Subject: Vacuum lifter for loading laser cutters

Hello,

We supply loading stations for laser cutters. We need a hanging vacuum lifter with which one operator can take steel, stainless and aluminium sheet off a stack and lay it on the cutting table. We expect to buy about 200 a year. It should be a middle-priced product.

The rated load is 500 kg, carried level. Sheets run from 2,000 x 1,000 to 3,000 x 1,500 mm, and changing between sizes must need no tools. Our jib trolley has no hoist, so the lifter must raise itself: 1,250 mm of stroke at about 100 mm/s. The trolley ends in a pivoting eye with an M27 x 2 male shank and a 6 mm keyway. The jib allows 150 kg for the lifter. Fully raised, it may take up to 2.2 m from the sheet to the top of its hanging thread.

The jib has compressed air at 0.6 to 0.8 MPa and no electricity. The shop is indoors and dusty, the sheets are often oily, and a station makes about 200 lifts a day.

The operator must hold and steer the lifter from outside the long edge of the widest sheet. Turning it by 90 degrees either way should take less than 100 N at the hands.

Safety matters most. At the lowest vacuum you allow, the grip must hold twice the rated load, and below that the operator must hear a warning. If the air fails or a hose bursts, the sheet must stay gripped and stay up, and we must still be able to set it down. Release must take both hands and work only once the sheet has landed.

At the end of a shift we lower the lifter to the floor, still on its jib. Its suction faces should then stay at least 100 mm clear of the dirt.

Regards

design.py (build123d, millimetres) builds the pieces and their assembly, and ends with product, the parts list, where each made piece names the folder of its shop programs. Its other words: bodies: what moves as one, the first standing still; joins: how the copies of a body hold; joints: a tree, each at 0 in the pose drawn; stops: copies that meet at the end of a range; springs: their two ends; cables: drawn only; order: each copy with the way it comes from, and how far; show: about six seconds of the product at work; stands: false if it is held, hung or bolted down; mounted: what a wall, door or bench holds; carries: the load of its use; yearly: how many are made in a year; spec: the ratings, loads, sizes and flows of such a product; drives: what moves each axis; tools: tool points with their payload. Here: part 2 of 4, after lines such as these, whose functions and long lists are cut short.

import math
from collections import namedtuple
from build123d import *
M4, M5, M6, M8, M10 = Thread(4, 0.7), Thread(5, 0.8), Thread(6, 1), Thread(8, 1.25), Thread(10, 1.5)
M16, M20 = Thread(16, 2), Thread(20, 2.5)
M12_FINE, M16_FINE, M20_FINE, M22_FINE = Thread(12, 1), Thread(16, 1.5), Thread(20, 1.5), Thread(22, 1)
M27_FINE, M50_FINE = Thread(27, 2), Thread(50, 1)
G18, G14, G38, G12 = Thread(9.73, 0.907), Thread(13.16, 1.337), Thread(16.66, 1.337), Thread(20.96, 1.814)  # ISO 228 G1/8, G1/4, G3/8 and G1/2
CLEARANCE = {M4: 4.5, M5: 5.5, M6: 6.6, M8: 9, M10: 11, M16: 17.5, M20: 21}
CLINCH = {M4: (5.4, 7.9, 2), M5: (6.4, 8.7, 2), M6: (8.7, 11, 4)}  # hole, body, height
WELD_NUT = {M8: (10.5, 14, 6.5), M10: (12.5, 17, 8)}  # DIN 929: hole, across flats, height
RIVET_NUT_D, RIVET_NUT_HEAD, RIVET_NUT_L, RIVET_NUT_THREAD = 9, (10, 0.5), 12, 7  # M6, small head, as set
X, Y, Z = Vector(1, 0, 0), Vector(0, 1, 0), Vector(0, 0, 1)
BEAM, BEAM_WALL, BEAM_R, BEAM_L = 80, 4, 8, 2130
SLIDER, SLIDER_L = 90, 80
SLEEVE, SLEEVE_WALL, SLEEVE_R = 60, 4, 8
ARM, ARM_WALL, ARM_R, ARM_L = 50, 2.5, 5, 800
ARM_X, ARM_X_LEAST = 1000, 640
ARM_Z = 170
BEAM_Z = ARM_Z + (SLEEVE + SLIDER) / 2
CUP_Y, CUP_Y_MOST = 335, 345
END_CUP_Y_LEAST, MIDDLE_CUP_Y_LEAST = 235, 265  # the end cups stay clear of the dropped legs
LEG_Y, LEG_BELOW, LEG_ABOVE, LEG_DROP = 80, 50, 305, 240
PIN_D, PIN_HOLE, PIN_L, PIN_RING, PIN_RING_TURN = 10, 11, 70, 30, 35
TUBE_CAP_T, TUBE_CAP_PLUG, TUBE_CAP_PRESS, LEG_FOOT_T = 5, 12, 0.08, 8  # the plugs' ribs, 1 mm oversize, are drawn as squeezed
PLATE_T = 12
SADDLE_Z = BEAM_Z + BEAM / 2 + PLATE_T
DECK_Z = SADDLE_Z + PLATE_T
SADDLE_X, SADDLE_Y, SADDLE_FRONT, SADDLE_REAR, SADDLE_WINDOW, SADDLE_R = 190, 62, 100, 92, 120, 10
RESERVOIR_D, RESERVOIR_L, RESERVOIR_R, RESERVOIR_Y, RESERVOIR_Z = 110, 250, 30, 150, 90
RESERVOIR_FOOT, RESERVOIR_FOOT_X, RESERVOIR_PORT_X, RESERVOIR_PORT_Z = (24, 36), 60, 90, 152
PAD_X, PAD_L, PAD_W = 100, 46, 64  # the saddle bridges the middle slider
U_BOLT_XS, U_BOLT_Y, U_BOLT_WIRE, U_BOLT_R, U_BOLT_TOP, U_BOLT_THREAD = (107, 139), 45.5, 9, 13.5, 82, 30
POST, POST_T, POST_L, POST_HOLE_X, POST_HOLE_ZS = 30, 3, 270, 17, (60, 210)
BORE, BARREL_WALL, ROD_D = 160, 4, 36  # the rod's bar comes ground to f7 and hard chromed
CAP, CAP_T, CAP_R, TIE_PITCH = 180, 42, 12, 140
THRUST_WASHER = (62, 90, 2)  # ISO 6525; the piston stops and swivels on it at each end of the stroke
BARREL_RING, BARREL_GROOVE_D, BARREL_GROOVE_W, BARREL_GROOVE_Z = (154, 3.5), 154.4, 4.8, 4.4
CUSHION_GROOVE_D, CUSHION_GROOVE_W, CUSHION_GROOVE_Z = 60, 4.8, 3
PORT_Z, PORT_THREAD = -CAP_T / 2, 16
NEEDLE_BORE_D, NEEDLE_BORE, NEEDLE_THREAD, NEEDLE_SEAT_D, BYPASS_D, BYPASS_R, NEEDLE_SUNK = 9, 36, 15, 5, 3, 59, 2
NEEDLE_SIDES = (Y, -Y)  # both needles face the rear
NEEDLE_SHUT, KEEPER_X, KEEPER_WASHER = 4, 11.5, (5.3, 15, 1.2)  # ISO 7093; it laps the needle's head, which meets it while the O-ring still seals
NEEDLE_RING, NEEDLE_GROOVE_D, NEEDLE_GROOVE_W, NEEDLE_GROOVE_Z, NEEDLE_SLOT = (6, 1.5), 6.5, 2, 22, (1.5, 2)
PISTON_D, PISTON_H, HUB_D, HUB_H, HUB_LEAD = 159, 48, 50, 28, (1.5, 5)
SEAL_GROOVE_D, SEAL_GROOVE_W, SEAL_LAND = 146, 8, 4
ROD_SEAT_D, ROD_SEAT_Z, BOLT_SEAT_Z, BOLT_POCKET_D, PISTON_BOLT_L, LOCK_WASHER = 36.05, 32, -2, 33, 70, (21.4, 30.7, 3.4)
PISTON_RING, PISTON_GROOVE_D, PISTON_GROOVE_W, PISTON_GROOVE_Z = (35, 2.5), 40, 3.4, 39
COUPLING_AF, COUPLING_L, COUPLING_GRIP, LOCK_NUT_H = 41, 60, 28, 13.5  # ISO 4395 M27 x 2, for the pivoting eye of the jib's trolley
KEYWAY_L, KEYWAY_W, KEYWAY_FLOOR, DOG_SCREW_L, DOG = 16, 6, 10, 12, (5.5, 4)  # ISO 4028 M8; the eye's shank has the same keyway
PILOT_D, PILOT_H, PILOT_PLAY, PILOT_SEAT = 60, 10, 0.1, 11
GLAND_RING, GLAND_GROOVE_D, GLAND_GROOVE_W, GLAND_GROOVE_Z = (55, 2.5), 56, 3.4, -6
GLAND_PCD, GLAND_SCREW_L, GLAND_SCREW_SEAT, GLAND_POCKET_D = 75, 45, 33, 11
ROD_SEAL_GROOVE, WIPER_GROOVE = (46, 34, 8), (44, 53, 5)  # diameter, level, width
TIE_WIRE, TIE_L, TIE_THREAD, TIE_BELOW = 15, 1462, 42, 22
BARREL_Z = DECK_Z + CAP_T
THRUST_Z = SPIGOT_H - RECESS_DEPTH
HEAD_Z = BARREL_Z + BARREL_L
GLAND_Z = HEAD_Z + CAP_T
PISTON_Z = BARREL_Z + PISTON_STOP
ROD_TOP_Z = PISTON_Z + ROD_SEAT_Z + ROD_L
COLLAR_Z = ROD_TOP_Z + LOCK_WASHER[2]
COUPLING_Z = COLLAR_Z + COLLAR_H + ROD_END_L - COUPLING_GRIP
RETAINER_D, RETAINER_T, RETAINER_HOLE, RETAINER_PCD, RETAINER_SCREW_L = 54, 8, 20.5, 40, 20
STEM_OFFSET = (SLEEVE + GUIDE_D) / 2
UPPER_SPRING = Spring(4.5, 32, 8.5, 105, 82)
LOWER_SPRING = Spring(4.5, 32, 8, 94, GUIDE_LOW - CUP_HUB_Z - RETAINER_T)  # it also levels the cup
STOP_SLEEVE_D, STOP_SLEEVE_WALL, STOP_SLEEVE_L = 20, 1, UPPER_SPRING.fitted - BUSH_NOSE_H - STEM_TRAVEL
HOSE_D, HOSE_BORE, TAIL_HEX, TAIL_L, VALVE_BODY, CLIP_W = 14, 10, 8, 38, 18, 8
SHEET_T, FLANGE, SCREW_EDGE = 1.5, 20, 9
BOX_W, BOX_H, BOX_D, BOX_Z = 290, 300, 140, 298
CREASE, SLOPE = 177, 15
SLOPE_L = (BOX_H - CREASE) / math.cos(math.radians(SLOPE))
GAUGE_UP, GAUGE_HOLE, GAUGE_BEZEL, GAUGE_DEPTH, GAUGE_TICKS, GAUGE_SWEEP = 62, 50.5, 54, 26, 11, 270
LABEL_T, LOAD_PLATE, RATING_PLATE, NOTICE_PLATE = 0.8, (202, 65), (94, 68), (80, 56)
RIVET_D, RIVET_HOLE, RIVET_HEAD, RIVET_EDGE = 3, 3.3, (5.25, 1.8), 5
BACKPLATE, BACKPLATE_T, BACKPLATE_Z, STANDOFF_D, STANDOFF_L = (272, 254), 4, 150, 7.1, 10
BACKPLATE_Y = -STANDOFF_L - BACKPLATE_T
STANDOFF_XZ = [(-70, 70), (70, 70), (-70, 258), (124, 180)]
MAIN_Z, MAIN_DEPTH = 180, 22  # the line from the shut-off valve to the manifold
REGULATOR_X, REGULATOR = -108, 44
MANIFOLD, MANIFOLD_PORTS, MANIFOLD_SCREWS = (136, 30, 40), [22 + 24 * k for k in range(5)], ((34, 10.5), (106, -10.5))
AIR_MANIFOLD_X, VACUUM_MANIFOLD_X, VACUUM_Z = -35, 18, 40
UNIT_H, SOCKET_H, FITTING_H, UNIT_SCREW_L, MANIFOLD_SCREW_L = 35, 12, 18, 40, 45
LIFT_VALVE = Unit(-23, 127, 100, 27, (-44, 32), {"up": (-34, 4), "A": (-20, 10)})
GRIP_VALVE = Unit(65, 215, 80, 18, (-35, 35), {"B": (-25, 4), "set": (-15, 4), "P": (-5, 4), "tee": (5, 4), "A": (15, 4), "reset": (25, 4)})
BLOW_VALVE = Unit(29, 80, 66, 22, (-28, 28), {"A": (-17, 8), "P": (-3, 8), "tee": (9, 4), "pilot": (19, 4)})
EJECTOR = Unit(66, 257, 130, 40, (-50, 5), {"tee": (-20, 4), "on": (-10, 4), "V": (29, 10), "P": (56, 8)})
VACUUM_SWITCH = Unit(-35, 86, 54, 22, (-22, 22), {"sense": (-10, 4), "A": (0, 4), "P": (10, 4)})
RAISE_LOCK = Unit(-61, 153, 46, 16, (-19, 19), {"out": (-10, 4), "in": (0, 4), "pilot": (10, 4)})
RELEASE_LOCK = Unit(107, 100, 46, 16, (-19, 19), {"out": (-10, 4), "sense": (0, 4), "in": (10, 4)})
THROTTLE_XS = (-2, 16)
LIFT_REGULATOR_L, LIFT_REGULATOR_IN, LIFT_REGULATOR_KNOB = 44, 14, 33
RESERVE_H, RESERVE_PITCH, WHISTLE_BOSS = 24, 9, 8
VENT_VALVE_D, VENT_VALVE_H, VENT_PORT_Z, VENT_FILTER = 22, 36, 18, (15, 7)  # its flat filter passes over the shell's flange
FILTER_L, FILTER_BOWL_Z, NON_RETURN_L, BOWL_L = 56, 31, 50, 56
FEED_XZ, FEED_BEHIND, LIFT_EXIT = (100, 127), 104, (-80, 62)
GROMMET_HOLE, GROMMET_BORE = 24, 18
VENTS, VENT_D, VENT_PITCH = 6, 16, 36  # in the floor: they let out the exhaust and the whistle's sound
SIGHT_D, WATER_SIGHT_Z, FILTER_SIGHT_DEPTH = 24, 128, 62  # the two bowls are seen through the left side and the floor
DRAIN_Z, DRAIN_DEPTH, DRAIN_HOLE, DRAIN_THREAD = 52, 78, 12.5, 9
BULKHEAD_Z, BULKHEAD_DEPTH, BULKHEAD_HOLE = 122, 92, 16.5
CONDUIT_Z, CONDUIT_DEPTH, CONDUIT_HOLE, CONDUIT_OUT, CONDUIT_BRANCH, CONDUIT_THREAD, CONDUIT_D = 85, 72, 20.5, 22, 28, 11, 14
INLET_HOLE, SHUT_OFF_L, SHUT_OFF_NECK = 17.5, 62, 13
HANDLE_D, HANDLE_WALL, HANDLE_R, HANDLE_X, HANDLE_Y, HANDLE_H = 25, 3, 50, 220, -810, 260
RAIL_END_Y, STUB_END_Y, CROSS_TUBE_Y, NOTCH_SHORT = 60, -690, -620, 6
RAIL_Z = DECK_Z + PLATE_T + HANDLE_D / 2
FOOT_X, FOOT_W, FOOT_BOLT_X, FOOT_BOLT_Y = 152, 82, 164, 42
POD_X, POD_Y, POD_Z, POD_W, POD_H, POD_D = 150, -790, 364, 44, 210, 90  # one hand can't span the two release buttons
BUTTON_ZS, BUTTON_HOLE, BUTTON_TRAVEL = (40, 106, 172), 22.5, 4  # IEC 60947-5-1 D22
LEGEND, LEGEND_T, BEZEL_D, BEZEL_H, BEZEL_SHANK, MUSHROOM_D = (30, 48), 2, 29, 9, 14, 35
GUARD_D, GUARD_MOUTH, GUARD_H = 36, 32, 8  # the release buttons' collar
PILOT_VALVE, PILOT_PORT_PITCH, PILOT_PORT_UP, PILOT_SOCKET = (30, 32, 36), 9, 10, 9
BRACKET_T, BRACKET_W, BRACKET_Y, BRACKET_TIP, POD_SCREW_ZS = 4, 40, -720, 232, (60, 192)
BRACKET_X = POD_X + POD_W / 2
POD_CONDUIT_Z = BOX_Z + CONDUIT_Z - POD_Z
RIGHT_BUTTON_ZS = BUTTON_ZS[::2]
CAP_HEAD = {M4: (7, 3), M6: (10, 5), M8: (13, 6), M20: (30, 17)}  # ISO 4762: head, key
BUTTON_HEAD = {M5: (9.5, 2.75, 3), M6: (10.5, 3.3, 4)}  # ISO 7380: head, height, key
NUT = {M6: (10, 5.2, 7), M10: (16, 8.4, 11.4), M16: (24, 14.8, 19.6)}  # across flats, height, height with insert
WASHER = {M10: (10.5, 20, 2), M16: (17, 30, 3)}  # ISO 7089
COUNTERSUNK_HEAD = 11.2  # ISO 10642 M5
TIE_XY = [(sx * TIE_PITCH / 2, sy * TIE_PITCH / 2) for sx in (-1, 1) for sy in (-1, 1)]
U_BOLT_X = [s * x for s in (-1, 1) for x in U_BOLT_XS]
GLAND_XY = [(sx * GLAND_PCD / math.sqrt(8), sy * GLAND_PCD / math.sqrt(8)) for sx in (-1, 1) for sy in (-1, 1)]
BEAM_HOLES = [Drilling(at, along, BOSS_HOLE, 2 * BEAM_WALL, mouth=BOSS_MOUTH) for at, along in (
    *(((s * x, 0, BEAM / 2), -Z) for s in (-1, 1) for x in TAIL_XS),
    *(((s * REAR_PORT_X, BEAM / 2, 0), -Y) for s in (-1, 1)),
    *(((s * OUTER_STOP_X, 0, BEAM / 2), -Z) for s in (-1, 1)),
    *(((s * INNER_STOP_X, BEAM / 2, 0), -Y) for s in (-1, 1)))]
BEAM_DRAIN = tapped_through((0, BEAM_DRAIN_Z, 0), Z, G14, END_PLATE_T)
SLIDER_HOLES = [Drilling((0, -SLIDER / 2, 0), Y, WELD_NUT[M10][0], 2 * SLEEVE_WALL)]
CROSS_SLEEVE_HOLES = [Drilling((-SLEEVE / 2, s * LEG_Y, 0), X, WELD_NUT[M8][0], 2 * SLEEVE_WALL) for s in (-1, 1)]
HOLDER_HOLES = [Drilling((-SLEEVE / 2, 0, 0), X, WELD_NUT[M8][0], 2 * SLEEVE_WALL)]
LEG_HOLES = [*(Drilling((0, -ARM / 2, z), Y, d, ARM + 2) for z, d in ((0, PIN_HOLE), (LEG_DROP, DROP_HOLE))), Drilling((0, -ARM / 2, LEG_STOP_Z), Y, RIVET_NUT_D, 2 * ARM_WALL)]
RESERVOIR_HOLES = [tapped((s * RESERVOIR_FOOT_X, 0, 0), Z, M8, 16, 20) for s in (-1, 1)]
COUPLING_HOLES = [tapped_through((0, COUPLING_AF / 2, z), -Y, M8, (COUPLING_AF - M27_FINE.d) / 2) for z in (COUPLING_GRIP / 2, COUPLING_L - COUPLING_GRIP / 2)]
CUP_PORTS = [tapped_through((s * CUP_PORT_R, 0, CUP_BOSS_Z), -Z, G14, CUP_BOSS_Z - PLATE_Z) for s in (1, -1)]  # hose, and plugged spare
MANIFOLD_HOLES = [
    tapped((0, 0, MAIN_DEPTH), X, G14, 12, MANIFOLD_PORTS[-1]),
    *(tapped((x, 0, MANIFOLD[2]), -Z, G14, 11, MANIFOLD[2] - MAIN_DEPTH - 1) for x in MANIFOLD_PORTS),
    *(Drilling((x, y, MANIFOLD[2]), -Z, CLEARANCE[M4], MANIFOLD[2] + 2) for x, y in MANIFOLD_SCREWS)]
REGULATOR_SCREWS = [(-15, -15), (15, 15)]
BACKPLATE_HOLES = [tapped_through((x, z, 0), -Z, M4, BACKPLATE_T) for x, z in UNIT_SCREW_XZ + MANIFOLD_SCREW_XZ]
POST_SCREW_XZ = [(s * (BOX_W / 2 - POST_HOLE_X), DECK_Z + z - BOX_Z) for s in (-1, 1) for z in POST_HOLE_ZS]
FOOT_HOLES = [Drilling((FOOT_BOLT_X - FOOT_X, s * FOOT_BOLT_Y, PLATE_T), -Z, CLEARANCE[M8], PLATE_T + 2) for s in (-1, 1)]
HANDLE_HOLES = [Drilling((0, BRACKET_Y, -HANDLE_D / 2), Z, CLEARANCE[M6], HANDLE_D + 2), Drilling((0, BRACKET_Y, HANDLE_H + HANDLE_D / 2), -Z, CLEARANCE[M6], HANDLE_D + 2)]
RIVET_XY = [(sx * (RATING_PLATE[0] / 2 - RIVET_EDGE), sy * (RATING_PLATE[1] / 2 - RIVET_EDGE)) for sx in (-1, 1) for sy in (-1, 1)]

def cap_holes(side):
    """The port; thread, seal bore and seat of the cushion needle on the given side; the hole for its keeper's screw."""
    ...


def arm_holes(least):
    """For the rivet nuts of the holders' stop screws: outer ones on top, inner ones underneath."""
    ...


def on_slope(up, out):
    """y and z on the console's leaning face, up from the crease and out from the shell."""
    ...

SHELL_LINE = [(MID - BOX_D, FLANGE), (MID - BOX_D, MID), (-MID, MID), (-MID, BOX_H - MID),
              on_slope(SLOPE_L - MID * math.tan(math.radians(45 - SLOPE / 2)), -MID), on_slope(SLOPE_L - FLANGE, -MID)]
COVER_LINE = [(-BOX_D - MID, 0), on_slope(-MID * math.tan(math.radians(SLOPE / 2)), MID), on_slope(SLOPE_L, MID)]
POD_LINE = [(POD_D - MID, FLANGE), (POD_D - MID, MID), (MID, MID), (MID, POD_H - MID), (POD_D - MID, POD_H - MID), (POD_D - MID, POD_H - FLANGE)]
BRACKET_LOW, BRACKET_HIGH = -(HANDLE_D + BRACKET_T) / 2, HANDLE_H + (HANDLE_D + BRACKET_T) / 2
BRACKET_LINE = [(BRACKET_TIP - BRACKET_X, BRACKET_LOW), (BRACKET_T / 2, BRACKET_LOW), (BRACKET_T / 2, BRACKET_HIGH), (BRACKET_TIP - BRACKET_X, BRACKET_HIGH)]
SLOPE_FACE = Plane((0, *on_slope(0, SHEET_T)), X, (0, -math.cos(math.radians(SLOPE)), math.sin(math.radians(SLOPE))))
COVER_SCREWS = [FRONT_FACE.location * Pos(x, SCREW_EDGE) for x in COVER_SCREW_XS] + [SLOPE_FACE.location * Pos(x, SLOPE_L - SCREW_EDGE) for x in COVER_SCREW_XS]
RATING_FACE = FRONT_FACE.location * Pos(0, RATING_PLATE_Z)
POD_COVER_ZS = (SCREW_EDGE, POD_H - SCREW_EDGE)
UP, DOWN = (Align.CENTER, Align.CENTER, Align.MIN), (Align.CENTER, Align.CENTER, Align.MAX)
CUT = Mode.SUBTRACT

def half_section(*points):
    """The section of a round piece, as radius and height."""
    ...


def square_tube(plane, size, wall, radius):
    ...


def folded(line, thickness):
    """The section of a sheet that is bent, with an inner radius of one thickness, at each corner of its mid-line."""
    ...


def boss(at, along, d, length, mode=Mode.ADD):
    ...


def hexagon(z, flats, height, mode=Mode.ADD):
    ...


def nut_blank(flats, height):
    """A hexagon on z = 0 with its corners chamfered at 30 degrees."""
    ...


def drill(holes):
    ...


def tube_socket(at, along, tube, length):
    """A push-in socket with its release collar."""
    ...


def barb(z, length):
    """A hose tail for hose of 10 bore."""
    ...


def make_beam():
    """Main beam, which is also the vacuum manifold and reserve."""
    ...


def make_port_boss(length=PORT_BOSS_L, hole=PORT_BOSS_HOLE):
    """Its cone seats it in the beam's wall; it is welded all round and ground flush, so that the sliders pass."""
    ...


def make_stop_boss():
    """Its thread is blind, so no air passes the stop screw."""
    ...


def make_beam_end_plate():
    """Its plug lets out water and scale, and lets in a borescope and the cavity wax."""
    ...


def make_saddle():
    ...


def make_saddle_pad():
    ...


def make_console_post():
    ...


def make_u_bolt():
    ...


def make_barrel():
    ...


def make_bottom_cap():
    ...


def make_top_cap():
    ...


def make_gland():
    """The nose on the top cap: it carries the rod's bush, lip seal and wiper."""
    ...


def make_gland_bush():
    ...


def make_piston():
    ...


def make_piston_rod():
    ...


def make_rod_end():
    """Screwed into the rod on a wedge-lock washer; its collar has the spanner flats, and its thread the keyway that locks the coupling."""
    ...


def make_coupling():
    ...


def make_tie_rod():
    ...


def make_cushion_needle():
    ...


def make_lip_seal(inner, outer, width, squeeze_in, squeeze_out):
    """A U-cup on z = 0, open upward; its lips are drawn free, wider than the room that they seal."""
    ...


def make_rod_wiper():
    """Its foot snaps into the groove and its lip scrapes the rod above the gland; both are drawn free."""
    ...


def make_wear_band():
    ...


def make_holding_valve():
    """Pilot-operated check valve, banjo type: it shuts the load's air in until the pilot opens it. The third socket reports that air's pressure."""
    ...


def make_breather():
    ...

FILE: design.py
def make_upper_spring(spring=UPPER_SPRING):
    with BuildPart() as coil:
        Cylinder(spring.outer / 2, spring.fitted, align=UP)
        Hole(spring.outer / 2 - spring.wire)
    return coil.part


def make_lower_spring():
    return make_upper_spring(LOWER_SPRING)


def make_stop_sleeve():
    """It takes an overload before the upper spring closes."""
    with BuildPart() as sleeve:
        Cylinder(STOP_SLEEVE_D / 2, STOP_SLEEVE_L, align=UP)
        Hole(STOP_SLEEVE_D / 2 - STOP_SLEEVE_WALL)
    return sleeve.part


# ================================================================ console and handle
def make_console_shell():
    with BuildPart() as shell:
        extrude(folded(SHELL_LINE, SHEET_T), BOX_W / 2 - SHEET_T, both=True)
        for place in COVER_SCREWS:
            boss(place.position, -Plane(place).z_dir, CLINCH[M4][0], 3 * SHEET_T, CUT)
        for d, places in ((CLINCH[M6][0], POST_SCREW_XZ), (STANDOFF_D, STANDOFF_XZ), (GROMMET_HOLE, [FEED_XZ])):
            for x, z in places:
                boss((x, 0, z), -Y, d, SHEET_T, CUT)
        boss((LIFT_EXIT[0], BACKPLATE_Y - LIFT_EXIT[1], BOX_H), -Z, GROMMET_HOLE, SHEET_T, CUT)
        vents = [((k - (VENTS - 1) / 2) * VENT_PITCH, MAIN_DEPTH, VENT_D) for k in range(VENTS)]
        for x, depth, d in (*vents, (VACUUM_MANIFOLD_X + FILTER_BOWL_Z, FILTER_SIGHT_DEPTH, SIGHT_D)):
            boss((x, BACKPLATE_Y - depth, 0), Z, d, SHEET_T, CUT)
    return shell.part


def make_console_right_side(more=()):
    with BuildPart() as side:
        with BuildSketch() as outline:
            Polygon((0, 0), (0, BOX_H), on_slope(SLOPE_L, 0), (-BOX_D, CREASE), (-BOX_D, 0), align=None)
            fillet(outline.vertices(), 2 * SHEET_T)
            for depth, z, d in ((CONDUIT_DEPTH, CONDUIT_Z, CONDUIT_HOLE), *more):
                with Locations((BACKPLATE_Y - depth, z)):
                    Circle(d / 2, mode=CUT)
        extrude(amount=SHEET_T)
    return side.part


def make_console_left_side():
    return make_console_right_side([(MAIN_DEPTH, MAIN_Z, INLET_HOLE), (MAIN_DEPTH, WATER_SIGHT_Z, SIGHT_D), (DRAIN_DEPTH, DRAIN_Z, DRAIN_HOLE), (BULKHEAD_DEPTH, BULKHEAD_Z, BULKHEAD_HOLE)])


def make_console_cover():
    with BuildPart() as cover:
        extrude(folded(COVER_LINE, SHEET_T), BOX_W / 2, both=True)
        with Locations(COVER_SCREWS):
            Hole(CLEARANCE[M4] / 2, 2 * SHEET_T)
        with Locations(SLOPE_FACE.location * Pos(0, GAUGE_UP)):
            Hole(GAUGE_HOLE / 2, 2 * SHEET_T)
        with Locations(RATING_FACE), Locations(RIVET_XY):
            Hole(RIVET_HOLE / 2, 2 * SHEET_T)
    return cover.part


def make_backplate():
    with BuildPart() as plate:
        with BuildSketch():
            with Locations((0, BACKPLATE_Z)):
                RectangleRounded(*BACKPLATE, 5)
            with Locations(STANDOFF_XZ):
                Circle(CLEARANCE[M5] / 2, mode=CUT)
            with Locations(FEED_XZ):
                Circle(GROMMET_HOLE / 2, mode=CUT)
        extrude(amount=-BACKPLATE_T)
        drill(BACKPLATE_HOLES)
    return plate.part


def make_manifold():
    with BuildPart() as manifold:
        Box(*MANIFOLD, align=(Align.MIN, Align.CENTER, Align.MIN))
        drill(MANIFOLD_HOLES)
    return manifold.part


def make_load_plate(size=LOAD_PLATE, rivets=()):
    with BuildPart() as plate:
        with BuildSketch():
            RectangleRounded(*size, 2)
        extrude(amount=LABEL_T)
        for x, y in rivets:
            boss((x, y, 0), Z, RIVET_HOLE, LABEL_T, CUT)
    return plate.part


def make_rating_plate():
    return make_load_plate(RATING_PLATE, RIVET_XY)


def make_notice_plate():
    return make_load_plate(NOTICE_PLATE)


def make_handle():
    """Rail, grip and top stub in one bent tube."""
    with BuildPart() as handle:
        with BuildLine(Plane.YZ) as path:
            FilletPolyline((RAIL_END_Y, 0), (HANDLE_Y, 0), (HANDLE_Y, HANDLE_H), (STUB_END_Y, HANDLE_H), radius=HANDLE_R)
        with BuildSketch(Plane((0, RAIL_END_Y, 0), z_dir=Y)):
            Circle(HANDLE_D / 2)
            Circle(HANDLE_D / 2 - HANDLE_WALL, mode=CUT)
        sweep(path=path.line)
        drill(HANDLE_HOLES)
    return handle.part


def make_cross_tube():
    with BuildPart() as tube:
        with BuildSketch(Plane.YZ):
            Circle(HANDLE_D / 2)
            Circle(HANDLE_D / 2 - HANDLE_WALL, mode=CUT)
        extrude(amount=HANDLE_X - NOTCH_SHORT, both=True)
        for s in (-1, 1):
            boss((s * HANDLE_X, 0, -HANDLE_D), Z, HANDLE_D, 2 * HANDLE_D, CUT)
    return tube.part


def make_handle_foot():
    with BuildPart() as foot:
        with BuildSketch():
            RectangleRounded(FOOT_W, 2 * RAIL_END_Y, 5, align=(Align.MIN, Align.CENTER))
        extrude(amount=PLATE_T)
        drill(FOOT_HOLES)
    return foot.part


def make_button_bracket():
    """A channel that is bolted over the handle's loop and carries a button box on its web."""
    with BuildPart() as bracket:
        extrude(folded(BRACKET_LINE, BRACKET_T), BRACKET_W / 2, both=True)
        for z, d in (*((z, CLEARANCE[M5]) for z in POD_SCREW_ZS), (POD_CONDUIT_Z, CONDUIT_HOLE)):
            boss((0, 0, POD_Z - RAIL_Z + z), Y, d, BRACKET_T, CUT)
        for z in (BRACKET_LOW, BRACKET_HIGH):
            boss((0, HANDLE_X - BRACKET_X, z - BRACKET_T / 2), Z, CLEARANCE[M6], BRACKET_T, CUT)
    return bracket.part


def make_left_button_box(buttons=BUTTON_ZS):
    with BuildPart() as box:
        extrude(folded(POD_LINE, SHEET_T), POD_W / 2 - SHEET_T, both=True)
        for z in buttons:
            boss((0, 0, z), Y, BUTTON_HOLE, SHEET_T, CUT)
        for z in POD_COVER_ZS:
            boss((0, POD_D, z), -Y, CLINCH[M4][0], SHEET_T, CUT)
    return box.part


def make_right_button_box():
    return make_left_button_box(RIGHT_BUTTON_ZS)


def make_button_box_inner_side(holes=()):
    with BuildPart() as side:
        with BuildSketch():
            RectangleRounded(POD_D, POD_H, 2 * SHEET_T, align=(Align.MIN, Align.MIN))
            for z, d in holes:
                with Locations((BRACKET_Y - POD_Y, z)):
                    Circle(d / 2, mode=CUT)
        extrude(amount=SHEET_T)
    return side.part


def make_button_box_outer_side():
    return make_button_box_inner_side([*((z, CLINCH[M5][0]) for z in POD_SCREW_ZS), (POD_CONDUIT_Z, CONDUIT_HOLE)])


def make_button_box_cover():
    with BuildPart() as cover:
        with BuildSketch():
            RectangleRounded(POD_W, POD_H, 2, align=(Align.CENTER, Align.MIN))
            with Locations([(0, z) for z in POD_COVER_ZS]):
                Circle(CLEARANCE[M4] / 2, mode=CUT)
        extrude(amount=SHEET_T)
    return cover.part


# ================================================================ bought pneumatic units
def unit_body(unit):
    Box(unit.length, unit.width, UNIT_H, align=UP)
    for x in unit.screws:
        boss((x, 0, 0), Z, CLEARANCE[M4], UNIT_H, CUT)
    for x, tube in unit.ports.values():
        tube_socket((x, 0, UNIT_H), Z, tube, SOCKET_H)


def make_lift_valve():
    """Its throttles, one for raising and one for lowering, face the cover. The lift regulator screws into its supply port."""
    end = LIFT_VALVE.length / 2
    with BuildPart() as valve:
        unit_body(LIFT_VALVE)
        for x in THROTTLE_XS:
            boss((x, 0, UNIT_H), Z, 14, 8)
            boss((x, 0, UNIT_H), Z, 8, 18)
            with Locations((x, 0, UNIT_H + 18)):
                Box(1.2, 8, 2, align=DOWN, mode=CUT)
        boss((-end, 0, UNIT_H / 2), -X, 14, 12)  # silencer
        boss((end, 0, UNIT_H / 2), -X, G14.d, 11, CUT)
    return valve.part


def make_lift_regulator():
    """Its knob is locked and sealed at the proof test."""
    front = UNIT_H / 2
    with BuildPart() as regulator:
        boss((0, 0, 0), -Z, G14.d, 8)
        hexagon(0, 17, 6)
        with Locations((0, 0, 6)):
            Box(30, UNIT_H - 2, LIFT_REGULATOR_L - 6, align=UP)
        tube_socket((0, front - 1, LIFT_REGULATOR_IN), Y, 10, SOCKET_H + 1)
        boss((0, 0, LIFT_REGULATOR_KNOB), Y, 20, front + 24)
        boss((0, 0, -8), Z, 9, 12, CUT)
    return regulator.part


def make_grip_valve(unit=GRIP_VALVE):
    with BuildPart() as valve:
        unit_body(unit)
    return valve.part


def make_blow_valve():
    """A 2/2 poppet valve: it has no exhaust, so at rest it shuts the vacuum in."""
    return make_grip_valve(BLOW_VALVE)


def make_raise_lock():
    return make_grip_valve(RAISE_LOCK)


def make_release_lock():
    return make_grip_valve(RELEASE_LOCK)


def make_vacuum_switch():
    """The whistle screws into its second outlet."""
    with BuildPart() as switch:
        unit_body(VACUUM_SWITCH)
        boss((-VACUUM_SWITCH.length / 2, 0, UNIT_H / 2), -X, 16, WHISTLE_BOSS)
        boss((-VACUUM_SWITCH.length / 2 - WHISTLE_BOSS, 0, UNIT_H / 2), X, G18.d, WHISTLE_BOSS, CUT)
    return switch.part


def make_whistle():
    with BuildPart() as whistle:
        boss((0, 0, 0), -Z, G18.d, 6)
        hexagon(0, 14, 6)
        boss((0, 0, 6), Z, 13, 16)
        with Locations((0, 6.5, 12)):
            Box(13, 6, 4, mode=CUT)  # mouth
        boss((0, 0, -6), Z, 5, 8, CUT)
    return whistle.part


def make_reserve_valve():
    """A check valve that screws into the air manifold, with two outlets."""
    with BuildPart() as valve:
        boss((0, 0, 0), -Z, G14.d, 8)
        hexagon(0, 17, RESERVE_H - SOCKET_H)
        for s in (-1, 1):
            tube_socket((s * RESERVE_PITCH / 2, 0, RESERVE_H - SOCKET_H), Z, 4, SOCKET_H)
        boss((0, 0, -8), Z, 8, 12, CUT)
    return valve.part


def make_vent_valve():
    """It screws into the vacuum manifold. Pilot air opens the cups to the outside, and its spring shuts them in."""
    r = VENT_VALVE_D / 2
    with BuildPart() as valve:
        boss((0, 0, 0), -Z, G14.d, 8)
        hexagon(0, 17, 6)
        boss((0, 0, 6), Z, VENT_VALVE_D, VENT_VALVE_H - 6)
        boss((0, 0, VENT_PORT_Z), Y, VENT_FILTER[0], r + VENT_FILTER[1])  # inlet filter
        tube_socket((0, 0, VENT_VALVE_H), Z, 4, SOCKET_H)  # pilot
        tube_socket((0, 1 - r, VENT_PORT_Z), -Y, 4, SOCKET_H + 1)  # gauge, on the cups' side of the seat
        boss((0, 0, -8), Z, 9, 12, CUT)
    return valve.part


def make_air_reservoir():
    """It stands on z = 0."""
    with BuildPart() as reservoir:
        boss((-RESERVOIR_L / 2, 0, RESERVOIR_Z), X, RESERVOIR_D, RESERVOIR_L)
        fillet(reservoir.edges().filter_by(GeomType.CIRCLE), RESERVOIR_R)
        with Locations([hole.at for hole in RESERVOIR_HOLES]):
            Box(*RESERVOIR_FOOT, RESERVOIR_Z, align=UP)
        boss((0, 0, RESERVOIR_Z), -Z, 18, RESERVOIR_D / 2 + 6)
        hexagon(RESERVOIR_Z - RESERVOIR_D / 2 - 12, 14, 6)  # drain plug
        boss((RESERVOIR_PORT_X, 0, RESERVOIR_PORT_Z + 6), -Z, 12, 20)
        tube_socket((RESERVOIR_PORT_X, 0, RESERVOIR_PORT_Z), -Y, 4, FITTING_H)
        drill(RESERVOIR_HOLES)
    return reservoir.part


def make_drain_cock():
    """It empties the regulator's bowl from outside, into a cup and not onto the sheet."""
    with BuildPart() as cock:
        boss((0, 0, 0), -Z, M12_FINE.d, DRAIN_THREAD)
        tube_socket((0, 0, -DRAIN_THREAD), -Z, 6, SOCKET_H)
        hexagon(0, 17, 6)
        boss((0, 0, 6), Z, 10, 14)
        with Locations((0, 0, 10)):
            Box(24, 3, 8, align=UP)  # wings
        boss((0, 0, 20), -Z, 4, 10, CUT)
    return cock.part


def make_ejector():
    with BuildPart() as ejector:
        unit_body(EJECTOR)
        boss((-EJECTOR.length / 2, 0, UNIT_H / 2), -X, 18, 6)
        boss((-EJECTOR.length / 2 - 6, 0, UNIT_H / 2), -X, 30, 46)  # silencer
    return ejector.part


def make_filter_regulator():
    half, inlet = REGULATOR / 2, -BOX_W / 2 + SHEET_T - REGULATOR_X
    with BuildPart() as regulator:
        Box(REGULATOR, REGULATOR, REGULATOR, align=UP)
        boss((0, half, MAIN_DEPTH), Y, 34, 22)  # bonnet
        boss((0, half, MAIN_DEPTH), Y, 28, 52)  # knob
        boss((0, -half, MAIN_DEPTH), -Y, 38, BOWL_L)
        tube_socket((0, -half - BOWL_L, MAIN_DEPTH), -Y, 6, SOCKET_H)  # drain
        boss((0, 0, REGULATOR), Z, 27, 12)  # pressure gauge
        boss((inlet, 0, MAIN_DEPTH), X, 26, -inlet)
        boss((inlet, 0, MAIN_DEPTH), X, G38.d, 13, CUT)
        tube_socket((half, 0, MAIN_DEPTH), X, 10, SOCKET_H)
        for x, y in REGULATOR_SCREWS:
            boss((x, y, 0), Z, CLEARANCE[M4], REGULATOR, CUT)
            boss((x, y, UNIT_H), Z, 8, REGULATOR, CUT)
    return regulator.part


def make_vacuum_filter():
    with BuildPart() as strainer:
        boss((0, 0, 0), -Z, G14.d, 9)
        hexagon(0, 19, 6)
        with Locations((0, 0, 6)):
            Box(34, 36, FILTER_L - 6, align=UP)
        boss((0, 18, FILTER_BOWL_Z), Y, 34, 40)
        boss((0, 0, FILTER_L), -Z, G14.d, 11, CUT)
        boss((0, 0, -9), Z, 9, 20, CUT)
    return strainer.part


def make_non_return_valve():
    with BuildPart() as valve:
        boss((0, 0, 0), -Z, G14.d, 9)
        hexagon(0, 19, NON_RETURN_L - 14)
        boss((0, 0, 0), Z, 17, NON_RETURN_L + 9)
        tube_socket((0, 0, NON_RETURN_L), Y, 10, UNIT_H + SOCKET_H - MAIN_DEPTH)
        boss((0, 0, -9), Z, 9, 20, CUT)
    return valve.part


def make_fitting(tube):
    with BuildPart() as fitting:
        boss((0, 0, 0), -Z, G14.d, 8)
        hexagon(0, 17 if tube < 12 else 19, 6)
        tube_socket((0, 0, 6), Z, tube, FITTING_H - 6)
        Hole(min(tube - 1, 9) / 2)
    return fitting.part


def make_port_plug():
    with BuildPart() as plug:
        boss((0, 0, 0), -Z, G14.d, 8)
        Cylinder(9, 4, align=UP)
        hexagon(-2, 6, 6, CUT)
    return plug.part


def make_hose_tail():
    with BuildPart() as tail:
        boss((0, 0, 0), -Z, G14.d, 8)
        hexagon(0, 17, TAIL_HEX)
        boss((0, 0, 0), Z, 13, VALVE_BODY)
        barb(VALVE_BODY, TAIL_L - VALVE_BODY)
        Hole(3.75)
    return tail.part


def make_cup_valve():
    """Mini ball valve with a hose tail; a screwdriver shuts off a cup that hangs past the sheet."""
    with BuildPart() as valve:
        boss((0, 0, 0), -Z, G14.d, 9)
        hexagon(0, 20, VALVE_BODY)
        boss((0, 0, VALVE_BODY / 2), -Y, 10, 13)
        with Locations((0, -13, VALVE_BODY / 2)):
            Box(1.2, 3, 12, mode=CUT)
        barb(VALVE_BODY, TAIL_L - VALVE_BODY)
        Hole(3.75)
    return valve.part


def make_bulkhead_tail():
    with BuildPart() as tail:
        boss((0, 0, 0), -Z, M16_FINE.d, 9)
        tube_socket((0, 0, -3), -Z, 10, SOCKET_H)
        hexagon(0, 22, TAIL_HEX)
        boss((0, 0, 0), Z, 13, VALVE_BODY)
        barb(VALVE_BODY, TAIL_L - VALVE_BODY)
        Hole(3.75)
    return tail.part


def make_hose_end():
    return make_washer(HOSE_BORE, HOSE_D, TAIL_L - VALVE_BODY)


def make_hose_clip():
    with BuildPart() as clip:
        Cylinder(HOSE_D / 2 + 0.7, CLIP_W, align=UP)
        boss((HOSE_D / 2 + 3, -6, CLIP_W / 2), Y, 7, 12)
        boss((HOSE_D / 2 + 3, -10, CLIP_W / 2), Y, 5, 18)
        Hole(HOSE_D / 2)
    return clip.part


def make_shut_off_valve():
    with BuildPart() as valve:
        boss((0, 0, 0), -Z, G38.d, 12)
        hexagon(0, 26, 5)
        with Locations((0, 0, 5)):
            Box(40, 46, SHUT_OFF_L - 5, align=UP)
        boss((0, 0, SHUT_OFF_L), -Z, 10.2, 10, CUT)
        boss((0, 0, -12), Z, 11, 30, CUT)
        for d, length in ((18, 9), (12, 15), (9.5, 20), (12, 3), (10, 30)):  # inlet plug for a 7.2 mm quick coupling
            boss((0, 23, 30), Y, d, length)
        boss((0, 53, 30), -Y, 7.2, 40, CUT)
    return valve.part


def make_shut_off_knob():
    with BuildPart() as knob:
        boss((0, 0, -9), Z, 10, 14)
        boss((0, 0, 0.2), Z, 20, SHUT_OFF_NECK)
        boss((0, 0, SHUT_OFF_NECK), Z, 35, 19)
        chamfer(knob.edges().sort_by(Axis.Z)[-1], 1.5)
        with Locations((0, 0, SHUT_OFF_NECK + 9.5)), PolarLocations(19.5, 6):
            Cylinder(4, 20, mode=CUT)
    return knob.part


def make_gauge_case():
    with BuildPart() as case:
        revolve(half_section((0, -GAUGE_DEPTH), (M50_FINE.d / 2, -GAUGE_DEPTH), (M50_FINE.d / 2, 0), (GAUGE_BEZEL / 2, 0), (GAUGE_BEZEL / 2, 3), (GAUGE_BEZEL / 2 - 1.5, 6),
                             (21.5, 6), (21.5, 5), (23, 5), (23, 4), (21.5, 4), (21.5, 2), (23, 2), (23, 1), (0, 1)))
        tube_socket((0, 0, -GAUGE_DEPTH), -Z, 4, SOCKET_H)
    return case.part


def make_gauge_dial():
    """Ticks from 0 to -1 bar."""
    with BuildPart() as dial:
        Cylinder(23, 1, align=UP)
        Hole(1)
        with Locations((0, 0, 1)), PolarLocations(17, GAUGE_TICKS, -45, GAUGE_SWEEP, endpoint=True):
            Box(5, 0.8, 0.3, align=DOWN, mode=CUT)
    return dial.part


def make_gauge_needle():
    with BuildPart() as needle:
        with BuildSketch(Plane.XY.offset(0.6)):
            Polygon((-7, -1.4), (17, -0.4), (17, 0.4), (-7, 1.4), align=None)
        extrude(amount=0.6)
        Cylinder(2.5, 1.6, align=UP)
        Cylinder(1, 1, align=DOWN)
    return needle.part


def make_gauge_window():
    with BuildPart() as window:
        Cylinder(23, 1, align=UP)
    return window.part


def make_button_bezel():
    with BuildPart() as bezel:
        revolve(half_section((5.2, -BEZEL_SHANK), (M22_FINE.d / 2, -BEZEL_SHANK), (M22_FINE.d / 2, 0), (BEZEL_D / 2, 0), (BEZEL_D / 2, BEZEL_H - 2), (BEZEL_D / 2 - 1.5, BEZEL_H),
                             (10.7, BEZEL_H), (10.7, 1), (5.2, 1)))
    return bezel.part


def make_release_bezel():
    """Its collar keeps an elbow off the cap; the mouth is wide enough for a thumb."""
    rim, mouth, top = GUARD_D / 2, GUARD_MOUTH / 2, BEZEL_H + GUARD_H
    with BuildPart() as bezel:
        revolve(half_section((5.2, -BEZEL_SHANK), (M22_FINE.d / 2, -BEZEL_SHANK), (M22_FINE.d / 2, 0), (BEZEL_D / 2, 0), (BEZEL_D / 2, BEZEL_H - rim + BEZEL_D / 2), (rim, BEZEL_H),
                             (rim, top), (mouth, top), (10.7, BEZEL_H), (10.7, 1), (5.2, 1)))
    return bezel.part


def button_plunger():
    """The cap's stem, which works the pilot valve, with the barb that keeps it in the bezel."""
    boss((0, 0, 1 + BUTTON_TRAVEL), Z, 21, BEZEL_H - BUTTON_TRAVEL - 0.5)
    boss((0, 0, -BEZEL_SHANK), Z, 10, BEZEL_SHANK + BEZEL_H)
    boss((0, 0, -BEZEL_SHANK), -Z, 13, 1)


def make_flush_cap():
    with BuildPart() as cap:
        button_plunger()
    return cap.part


def make_mushroom_cap():
    brim = BEZEL_H + BUTTON_TRAVEL + 1
    with BuildPart() as cap:
        button_plunger()
        boss((0, 0, BEZEL_H), Z, 21, BUTTON_TRAVEL + 1)
        with BuildSketch(Plane.XZ):
            with BuildLine():
                Polyline((0, brim + 9), (0, brim), (MUSHROOM_D / 2, brim), (MUSHROOM_D / 2, brim + 5))
                TangentArc((0, brim + 9), (MUSHROOM_D / 2, brim + 5), tangent=(1, 0))
            make_face()
        revolve()
    return cap.part


def make_legend_holder():
    width, height = LEGEND
    with BuildPart() as holder:
        with BuildSketch():
            Circle(width / 2)
            RectangleRounded(width, height - width / 2, 2, align=(Align.CENTER, Align.MIN))
            Rectangle(width, 4, align=(Align.CENTER, Align.MIN))
            Circle(BUTTON_HOLE / 2, mode=CUT)
        extrude(amount=LEGEND_T)
    return holder.part


def make_legend_tag():
    with BuildPart() as tag:
        with Locations((0, 24, LEGEND_T)):
            Box(25, 12, 0.6, align=UP)
    return tag.part


def make_pilot_valve():
    """3/2 valve that screws onto a button's shank; its supply port is a tee."""
    with BuildPart() as valve:
        Box(*PILOT_VALVE, align=DOWN)
        boss((0, 0, 0), -Z, M22_FINE.d, BEZEL_SHANK - 2, CUT)
        boss((0, 0, 0), -Z, 14, BEZEL_SHANK - LEGEND_T - SHEET_T + 1 + BUTTON_TRAVEL, CUT)
        for k in (-1, 0, 1):
            tube_socket((k * PILOT_PORT_PITCH, PILOT_PORT_UP, -PILOT_VALVE[2]), -Z, 4, PILOT_SOCKET)
    return valve.part


def make_tube_plug():
    with BuildPart() as plug:
        Cylinder(2.1, PILOT_SOCKET - 3, align=DOWN)
        Cylinder(3, 8, align=UP)
    return plug.part


def make_conduit_elbow():
    with BuildPart() as elbow:
        boss((0, 0, 0), -Z, M20_FINE.d, CONDUIT_THREAD)
        hexagon(0, 24, 6)
        boss((0, 0, 0), Z, 22, CONDUIT_OUT + 12)
        boss((0, 0, CONDUIT_OUT), X, 20, CONDUIT_BRANCH)
        boss((CONDUIT_BRANCH, 0, CONDUIT_OUT), -X, 24, 10)
        boss((0, 0, -CONDUIT_THREAD), Z, 16, CONDUIT_THREAD + CONDUIT_OUT + 9, CUT)
        boss((0, 0, CONDUIT_OUT), X, CONDUIT_D + 0.5, CONDUIT_BRANCH, CUT)
    return elbow.part


def make_grommet(panel):
    bore, neck, lip = GROMMET_BORE / 2, GROMMET_HOLE / 2, GROMMET_HOLE / 2 + 1.5
    with BuildPart() as grommet:
        revolve(half_section((bore, 2), (lip - 1, 2), (lip, 0), (neck, 0), (neck, -panel), (lip, -panel), (lip - 1, -panel - 2), (bore, -panel - 2)))
    return grommet.part


# ================================================================ bought hardware
def make_star_knob(thread, stud, star, height):
    """DIN 6336, with its stud's tip at the origin."""
    with BuildPart() as knob:
        with BuildSketch(Plane.XY.offset(stud + height / 2)) as lobes:
            Circle(star / 2)
            with PolarLocations(0.56 * star, 7):
                Circle(0.14 * star, mode=CUT)
            fillet(lobes.vertices(), 0.06 * star)
        extrude(amount=height / 2)
        fillet(knob.edges().group_by(Axis.Z)[-1], 0.04 * star)
        boss((0, 0, stud), Z, 0.44 * star, height / 2)
        Cylinder(thread.d / 2, stud, align=UP)
    return knob.part


def make_leg_pin():
    with BuildPart() as pin:
        Cylinder(PIN_D / 2, PIN_L, align=DOWN)
        chamfer(pin.edges().sort_by(Axis.Z)[0], 1.5)
        Cylinder(7, 8, align=UP)
        with Locations((PIN_RING / 2 - 1, 0, 5)):
            Torus(PIN_RING / 2 - 1, 1)
    return pin.part

def make_tube_cap(size=ARM, thickness=TUBE_CAP_T):
    plug = ARM - 2 * ARM_WALL + TUBE_CAP_PRESS
    with BuildPart() as cap:
        with BuildSketch():
            RectangleRounded(size, size, ARM_R)
        extrude(amount=thickness)
        fillet(cap.edges().group_by(Axis.Z)[-1], 2)
        extrude(square_tube(Plane.XY, plug, 2, ARM_R - ARM_WALL), -TUBE_CAP_PLUG)
    return cap.part


def make_leg_foot():
    return make_tube_cap(SLEEVE, LEG_FOOT_T)


def make_handle_plug():
    with BuildPart() as plug:
        Cylinder(HANDLE_D / 2, 4, align=UP)
        fillet(plug.edges().sort_by(Axis.Z)[-1], 2)
        boss((0, 0, 0), -Z, HANDLE_D - 2 * HANDLE_WALL + TUBE_CAP_PRESS, TUBE_CAP_PLUG)
        boss((0, 0, 0), -Z, HANDLE_D - 4 * HANDLE_WALL, TUBE_CAP_PLUG, CUT)
    return plug.part


def make_cap_screw(thread, length):
    head, key = CAP_HEAD[thread]
    with BuildPart() as screw:
        Cylinder(head / 2, thread.d, align=UP)
        chamfer(screw.edges().sort_by(Axis.Z)[-1], thread.d / 10)
        Cylinder(thread.d / 2, length, align=DOWN)
        hexagon(0.45 * thread.d, key, thread.d, CUT)
    return screw.part


def make_button_screw(thread, length):
    head, height, key = BUTTON_HEAD[thread]
    with BuildPart() as screw:
        Cylinder(head / 2, height, align=UP)
        fillet(screw.edges().sort_by(Axis.Z)[-1], 0.85 * height)
        Cylinder(thread.d / 2, length, align=DOWN)
        hexagon(0.4 * height, key, height, CUT)
    return screw.part


def make_cover_screw():
    with BuildPart() as screw:
        Cylinder(4, 3.1, align=UP)
        fillet(screw.edges().sort_by(Axis.Z)[-1], 1.7)
        Cylinder(M4.d / 2, 8, align=DOWN)
        with Locations((0, 0, 3.1)), PolarLocations(0, 2, 0, 180):
            Box(4.2, 0.9, 1.8, align=DOWN, mode=CUT)
    return screw.part


def make_retainer_screw():
    r, head = M5.d / 2, COUNTERSUNK_HEAD / 2
    with BuildPart() as screw:
        revolve(half_section((0, -RETAINER_SCREW_L), (r, -RETAINER_SCREW_L), (r, r - head), (head, 0), (0, 0)))
        hexagon(-2.2, 3, 2.2, CUT)
    return screw.part


def make_arm_set_screw():
    with BuildPart() as screw:
        Cylinder(M8.d / 2, 12, align=DOWN)
        hexagon(-4.7, 4, 4.7, CUT)
    return screw.part


def make_dog_screw():
    with BuildPart() as screw:
        Cylinder(M8.d / 2, DOG_SCREW_L - DOG[1], align=DOWN)
        Cylinder(DOG[0] / 2, DOG_SCREW_L, align=DOWN)
        hexagon(-4.7, 4, 4.7, CUT)
    return screw.part


def make_rivet():
    """As set, through rating plate and cover."""
    (head, height), grip = RIVET_HEAD, LABEL_T + SHEET_T
    with BuildPart() as rivet:
        with BuildSketch(Plane.XZ):
            with BuildLine():
                TangentArc((0, height), (head / 2, 0), tangent=(1, 0))
                Polyline((head / 2, 0), (RIVET_D / 2, 0), (RIVET_D / 2, -grip), (head / 2, -grip))
                TangentArc((0, -grip - height), (head / 2, -grip), tangent=(1, 0))
                Line((0, -grip - height), (0, height))
            make_face()
        revolve()
    return rivet.part


def make_thin_nut(thread, flats, height):
    with BuildPart() as nut:
        nut_blank(flats, height)
        Hole(thread.d / 2)
    return nut.part


def make_nut(thread):
    return make_thin_nut(thread, *NUT[thread][:2])


def make_insert_nut(thread):
    flats, height, overall = NUT[thread]
    with BuildPart() as nut:
        nut_blank(flats, height)
        Cylinder(0.47 * flats, overall, align=UP)
        chamfer(nut.edges().sort_by(Axis.Z)[-1], 0.07 * flats)
        Hole(thread.d / 2)
    return nut.part


def make_weld_nut(thread):
    hole, flats, height = WELD_NUT[thread]
    with BuildPart() as nut:
        hexagon(0, flats, height)
        Cylinder(hole / 2 - 0.05, 1, align=DOWN)
        Hole(thread.d / 2)
    return nut.part


def make_clinch_nut(thread):
    hole, body, height = CLINCH[thread]
    with BuildPart() as nut:
        Cylinder(body / 2, height, align=UP)
        Cylinder(hole / 2, 0.9, align=DOWN)
        Hole(thread.d / 2)
    return nut.part


def make_rivet_nut():
    head, height = RIVET_NUT_HEAD
    with BuildPart() as nut:
        Cylinder(head / 2, height, align=UP)
        Cylinder(RIVET_NUT_D / 2, RIVET_NUT_L, align=DOWN)
        Hole(M6.d / 2)
        boss((0, 0, RIVET_NUT_THREAD - RIVET_NUT_L), Z, 7, RIVET_NUT_L, CUT)
    return nut.part


def make_spring_pin(d, length):
    """ISO 8752, as fitted."""
    with BuildPart() as pin:
        Cylinder(d / 2, length)
        chamfer(pin.edges().filter_by(GeomType.CIRCLE), d / 10)
        Hole(0.3 * d)
    return pin.part


def make_washer(bore, outside, thickness):
    with BuildPart() as washer:
        Cylinder(outside / 2, thickness, align=UP)
        Hole(bore / 2)
    return washer.part


def make_o_ring(bore, cord):
    with BuildPart() as ring:
        Torus((bore + cord) / 2, cord / 2)
    return ring.part


# ================================================================ where the copies stand
def facing(at, along, x_dir=None):
    """The place whose z points along the given way."""
    return Plane(at, x_dir=x_dir, z_dir=along).location


def mouths(place, holes):
    return [place * facing(hole.at, -hole.along) for hole in holes]


FLIP, HALF_TURN = Rot(180, 0, 0), Rot(0, 0, 180)
SIDES = (-1, 1)
ARM_XS, ARM_NAMES = (-ARM_X, 0, ARM_X), ("left", "middle", "right")
STEM_SIDES = (1, -1, 1)  # the stems stand right of the end arms and left of the middle one
CUP_TURNS = (15, 45, 200, 110, 165, 180)  # where each cup's port points
STATIONS = [(a, s) for a in range(3) for s in SIDES]  # arm, and front or rear
LEG_STATIONS = [(sx, sy) for sx in SIDES for sy in SIDES]

beam_at = Pos(0, 0, BEAM_Z)
sliders = [Pos(x, 0, BEAM_Z) for x in ARM_XS]
arms = [Pos(x, 0, ARM_Z) for x in ARM_XS]
cross_sleeves = [arms[0] * HALF_TURN, *arms[1:]]
holders = [arms[a] * Pos(0, s * CUP_Y, 0) * Rot(0, 0, 90 - 90 * STEM_SIDES[a]) for a, s in STATIONS]
stems = [Pos(ARM_XS[a] + STEM_SIDES[a] * STEM_OFFSET, s * CUP_Y, 0) for a, s in STATIONS]
cups = [stem * Rot(0, 0, turn) for stem, turn in zip(stems, CUP_TURNS)]
legs = [Pos(sx * (ARM_X + SLEEVE), sy * LEG_Y, ARM_Z) * Rot(0, 0, 90 - 90 * sx) for sx, sy in LEG_STATIONS]
leg_pins = [facing((sx * (ARM_X + SLEEVE), sy * (LEG_Y + SLEEVE / 2), ARM_Z), Y * sy, X * sx) * Rot(0, 0, -sx * sy * PIN_RING_TURN) for sx, sy in LEG_STATIONS]
slider_nuts = [m for place in sliders for m in mouths(place, SLIDER_HOLES)]
sleeve_nuts = [m for place in cross_sleeves for m in mouths(place, CROSS_SLEEVE_HOLES)]
holder_nuts = [m for place in holders for m in mouths(place, HOLDER_HOLES)]
beam_knobs = [nut * Pos(0, 0, (BEAM - SLIDER) / 2) for nut in slider_nuts]
sleeve_tips = [nut * Pos(0, 0, (ARM - SLEEVE) / 2) for nut in sleeve_nuts]
holder_knobs = [nut * Pos(0, 0, (ARM - SLEEVE) / 2) for nut in holder_nuts]
ARM_LEAST = (END_CUP_Y_LEAST, MIDDLE_CUP_Y_LEAST, END_CUP_Y_LEAST)
arm_stops = [mouths(place, arm_holes(least)) for place, least in zip(arms, ARM_LEAST)]
leg_stops = [mouths(leg, LEG_HOLES)[-1] for leg in legs]
ON_RIVET_NUT = Pos(0, 0, RIVET_NUT_HEAD[1])
beam_mouths = mouths(beam_at, BEAM_HOLES)
hose_tails, feed_fitting = beam_mouths[:5], beam_mouths[5]
beam_ends = [beam_at * facing((s * BEAM_L / 2, 0, 0), X * -s, Y * -s) for s in SIDES]
cup_valves = [cup * Pos(*CUP_PORTS[0].at) * Rot(0, 0, 90) for cup in cups]

caps = [Pos(0, 0, BARREL_Z), Pos(0, 0, HEAD_Z) * FLIP]
gland_at, piston_at = Pos(0, 0, GLAND_Z), Pos(0, 0, PISTON_Z)
needles = [cap * facing(side * (CAP / 2 - NEEDLE_SUNK) + Z * PORT_Z, side) for cap, side in zip(caps, NEEDLE_SIDES)]
keepers = [mouths(cap, cap_holes(side))[-1] for cap, side in zip(caps, NEEDLE_SIDES)]
coupling_at = Pos(0, 0, COUPLING_Z) * Rot(0, 0, 30)
dog_screws = [mouth * Pos(0, 0, KEYWAY_FLOOR + DOG_SCREW_L - COUPLING_AF / 2) for mouth in mouths(coupling_at, COUPLING_HOLES)]
holding_valve_at = facing((-CAP / 2, 0, HEAD_Z - PORT_Z), -X, -Y)
reservoir_at = Pos(0, RESERVOIR_Y, DECK_Z)
u_bolt_tops = [Pos(x, s * U_BOLT_Y, DECK_Z) for x in U_BOLT_X for s in SIDES]

console = Pos(0, -SADDLE_FRONT, BOX_Z)
backplate = console * facing((0, BACKPLATE_Y, 0), -Y, X)
air_manifold = backplate * Pos(AIR_MANIFOLD_X, MAIN_Z)
vacuum_manifold = backplate * Pos(VACUUM_MANIFOLD_X, VACUUM_Z) * HALF_TURN
air_ports, vacuum_ports = (mouths(place, MANIFOLD_HOLES[:6]) for place in (air_manifold, vacuum_manifold))
vent_valve_at = vacuum_manifold * Pos(MANIFOLD_PORTS[1], 0, MANIFOLD[2])
vacuum_filter_at = backplate * facing((VACUUM_MANIFOLD_X, VACUUM_Z, MAIN_DEPTH), X, Y)
lift_regulator_at = backplate * facing((LIFT_VALVE.x + LIFT_VALVE.length / 2, LIFT_VALVE.z, UNIT_H / 2), X, Y)
whistle_at = backplate * facing((VACUUM_SWITCH.x - VACUUM_SWITCH.length / 2 - WHISTLE_BOSS, VACUUM_SWITCH.z, UNIT_H / 2), -X, -Y)
drain_cock_at = console * facing((-BOX_W / 2, BACKPLATE_Y - DRAIN_DEPTH, DRAIN_Z), -X, -Y)
shut_off_at = console * facing((-BOX_W / 2, BACKPLATE_Y - MAIN_DEPTH, MAIN_Z), -X, -Y)
bulkhead_at = console * facing((-BOX_W / 2, BACKPLATE_Y - BULKHEAD_DEPTH, BULKHEAD_Z), -X)
gauge_at = console * SLOPE_FACE.location * Pos(0, GAUGE_UP)
console_elbows = [console * facing((s * BOX_W / 2, BACKPLATE_Y - CONDUIT_DEPTH, CONDUIT_Z), X * s, -Y) for s in SIDES]
pods = [Pos(s * POD_X, POD_Y, POD_Z) for s in SIDES]
pod_elbows = [facing((s * (BRACKET_X + BRACKET_T), BRACKET_Y, POD_Z + POD_CONDUIT_Z), X * s, Y) for s in SIDES]
bracket_screws = [Pos(s * HANDLE_X, BRACKET_Y, RAIL_Z + z) for s in SIDES for z in (HANDLE_D / 2, BRACKET_HIGH + BRACKET_T / 2)]
# left: release, grip, raise; right: release, lower
buttons = [pod * facing((0, 0, z), -Y, X) for pod, zs in zip(pods, (BUTTON_ZS, RIGHT_BUTTON_ZS)) for z in zs]
bezels = [button * Pos(0, 0, LEGEND_T) for button in buttons]
hose_ends = [place * Pos(0, 0, VALVE_BODY) for place in (*hose_tails, bulkhead_at, *cup_valves)]


def pilot_socket(b, k):
    """A socket of button b's valve: -1 is its outlet, 0 its supply and 1, on the outside, the supply's tee."""
    outward = 1 if b >= len(BUTTON_ZS) else -1
    return buttons[b] * Pos(k * PILOT_PORT_PITCH * outward, PILOT_PORT_UP, -SHEET_T - PILOT_VALVE[2] - PILOT_SOCKET) * FLIP


def on_backplate(unit):
    return backplate * Pos(unit.x, unit.z)


def side_plate(x):
    """The place of a sheet that stands across x, from x to x + SHEET_T."""
    return facing((x, 0, 0), X, Y)


def spread(places, piece):
    return [place * piece for place in places]


if __name__ == "__main__":
    assembly = Compound(children=[
        # hanger
        coupling_at * make_coupling(),  # Coupling-1
        *spread(dog_screws, make_dog_screw()),  # Coupling set screw
        coupling_at * Pos(0, 0, -LOCK_NUT_H) * make_thin_nut(M27_FINE, COUPLING_AF, LOCK_NUT_H),  # Coupling lock nut-1
        coupling_at * Pos(0, 0, COLLAR_Z - COUPLING_Z) * Rot(0, 0, 90) * make_rod_end(),  # Rod end-1
        Pos(0, 0, ROD_TOP_Z) * make_washer(*LOCK_WASHER),  # Rod end lock washer-1
        piston_at * Pos(0, 0, ROD_SEAT_Z) * make_piston_rod(),  # Piston rod-1
        piston_at * make_piston(),  # Piston-1
        piston_at * Pos(0, 0, BOLT_SEAT_Z) * FLIP * make_washer(*LOCK_WASHER),  # Piston lock washer-1
        piston_at * Pos(0, 0, BOLT_SEAT_Z - LOCK_WASHER[2]) * FLIP * make_cap_screw(M20, PISTON_BOLT_L),  # Piston bolt-1
        piston_at * Pos(0, 0, PISTON_GROOVE_Z + PISTON_GROOVE_W / 2) * make_o_ring(*PISTON_RING),  # Piston O-ring-1
        piston_at * Pos(0, 0, PISTON_H / 2) * make_wear_band(),  # Wear band-1
        *spread([piston_at * Pos(0, 0, SEAL_LAND + SEAL_GROOVE_W) * FLIP, piston_at * Pos(0, 0, PISTON_H - SEAL_LAND - SEAL_GROOVE_W)], make_lip_seal(SEAL_GROOVE_D, BORE, SEAL_GROOVE_W - 1, 0.4, 0.6)),  # Piston seal
        # cylinder
        caps[0] * make_barrel(),  # Barrel-1
        caps[0] * make_bottom_cap(),  # Bottom cap-1
        caps[1] * make_top_cap(),  # Top cap-1
        *spread([cap * Pos(0, 0, BARREL_GROOVE_Z + BARREL_GROOVE_W / 2) for cap in caps], make_o_ring(*BARREL_RING)),  # Barrel O-ring
        *spread([cap * Pos(0, 0, CUSHION_GROOVE_Z) for cap in caps], make_lip_seal(HUB_D + 0.4, CUSHION_GROOVE_D, CUSHION_GROOVE_W - 0.4, 0.6, 0.4)),  # Cushion seal
        *spread([cap * Pos(0, 0, THRUST_Z) for cap in caps], make_washer(*THRUST_WASHER)),  # Thrust washer
        *spread(needles, make_cushion_needle()),  # Cushion needle
        *spread(keepers, make_washer(*KEEPER_WASHER)),  # Keeper washer
        *spread([keeper * Pos(0, 0, KEEPER_WASHER[2]) for keeper in keepers], make_button_screw(M5, 10)),  # Keeper screw
        *spread([needle * Pos(0, 0, -NEEDLE_GROOVE_Z) for needle in needles], make_o_ring(*NEEDLE_RING)),  # Needle O-ring
        gland_at * make_gland(),  # Gland-1
        gland_at * Pos(0, 0, -PILOT_H) * make_gland_bush(),  # Gland bush-1
        gland_at * Pos(0, 0, GLAND_GROOVE_Z + GLAND_GROOVE_W / 2) * make_o_ring(*GLAND_RING),  # Gland O-ring-1
        gland_at * Pos(0, 0, sum(ROD_SEAL_GROOVE[1:])) * FLIP * make_lip_seal(ROD_D, ROD_SEAL_GROOVE[0], ROD_SEAL_GROOVE[2] - 1, 0.6, 0.4),  # Rod seal-1
        gland_at * Pos(0, 0, WIPER_GROOVE[1]) * make_rod_wiper(),  # Rod wiper-1
        *spread([gland_at * Pos(x, y, GLAND_SCREW_SEAT) for x, y in GLAND_XY], make_cap_screw(M6, GLAND_SCREW_L)),  # Gland screw
        *spread([Pos(x, y, SADDLE_Z - TIE_BELOW) for x, y in TIE_XY], make_tie_rod()),  # Tie rod
        *spread([gland_at * Pos(x, y) for x, y in TIE_XY], make_washer(*WASHER[M16])),  # Tie rod washer
        *spread([gland_at * Pos(x, y, WASHER[M16][2]) for x, y in TIE_XY], make_nut(M16)),  # Tie rod nut
        *spread([Pos(x, y, SADDLE_Z) * FLIP for x, y in TIE_XY], make_insert_nut(M16)),  # Tie rod lock nut
        holding_valve_at * make_holding_valve(),  # Holding valve-1
        caps[0] * facing((-CAP / 2, 0, PORT_Z), -X) * make_breather(),  # Breather-1
        # saddle and beam
        Pos(0, 0, SADDLE_Z) * make_saddle(),  # Saddle-1
        *spread([Pos(s * (PAD_X + PAD_L / 2), 0, SADDLE_Z - PLATE_T) for s in SIDES], make_saddle_pad()),  # Saddle pad
        *spread([Pos(-BOX_W / 2, -SADDLE_FRONT, DECK_Z), Pos(BOX_W / 2, -SADDLE_FRONT, DECK_Z + POST_L) * Rot(0, 180, 0)], make_console_post()),  # Console post
        reservoir_at * make_air_reservoir(),  # Air reservoir-1
        *spread([mouth * Pos(0, 0, PLATE_T) for mouth in mouths(reservoir_at, RESERVOIR_HOLES)], make_cap_screw(M8, 25)),  # Reservoir screw
        *spread([Pos(x, 0, BEAM_Z) for x in U_BOLT_X], make_u_bolt()),  # U-bolt
        *spread(u_bolt_tops, make_washer(*WASHER[M10])),  # U-bolt washer
        *spread([top * Pos(0, 0, WASHER[M10][2]) for top in u_bolt_tops], make_insert_nut(M10)),  # U-bolt nut
        beam_at * make_beam(),  # Beam-1
        *spread(beam_ends, make_beam_end_plate()),  # Beam end plate
        *spread([*(mouths(end, [BEAM_DRAIN])[0] for end in beam_ends), *(cup * Pos(*CUP_PORTS[1].at) for cup in cups)], make_port_plug()),  # Port plug
        *spread(beam_mouths[:6], make_port_boss()),  # Port boss
        *spread(beam_mouths[6:], make_stop_boss()),  # Stop boss
        *spread(beam_mouths[6:], make_cap_screw(M8, 10)),  # Beam stop screw
        *spread(hose_tails, make_hose_tail()),  # Hose tail
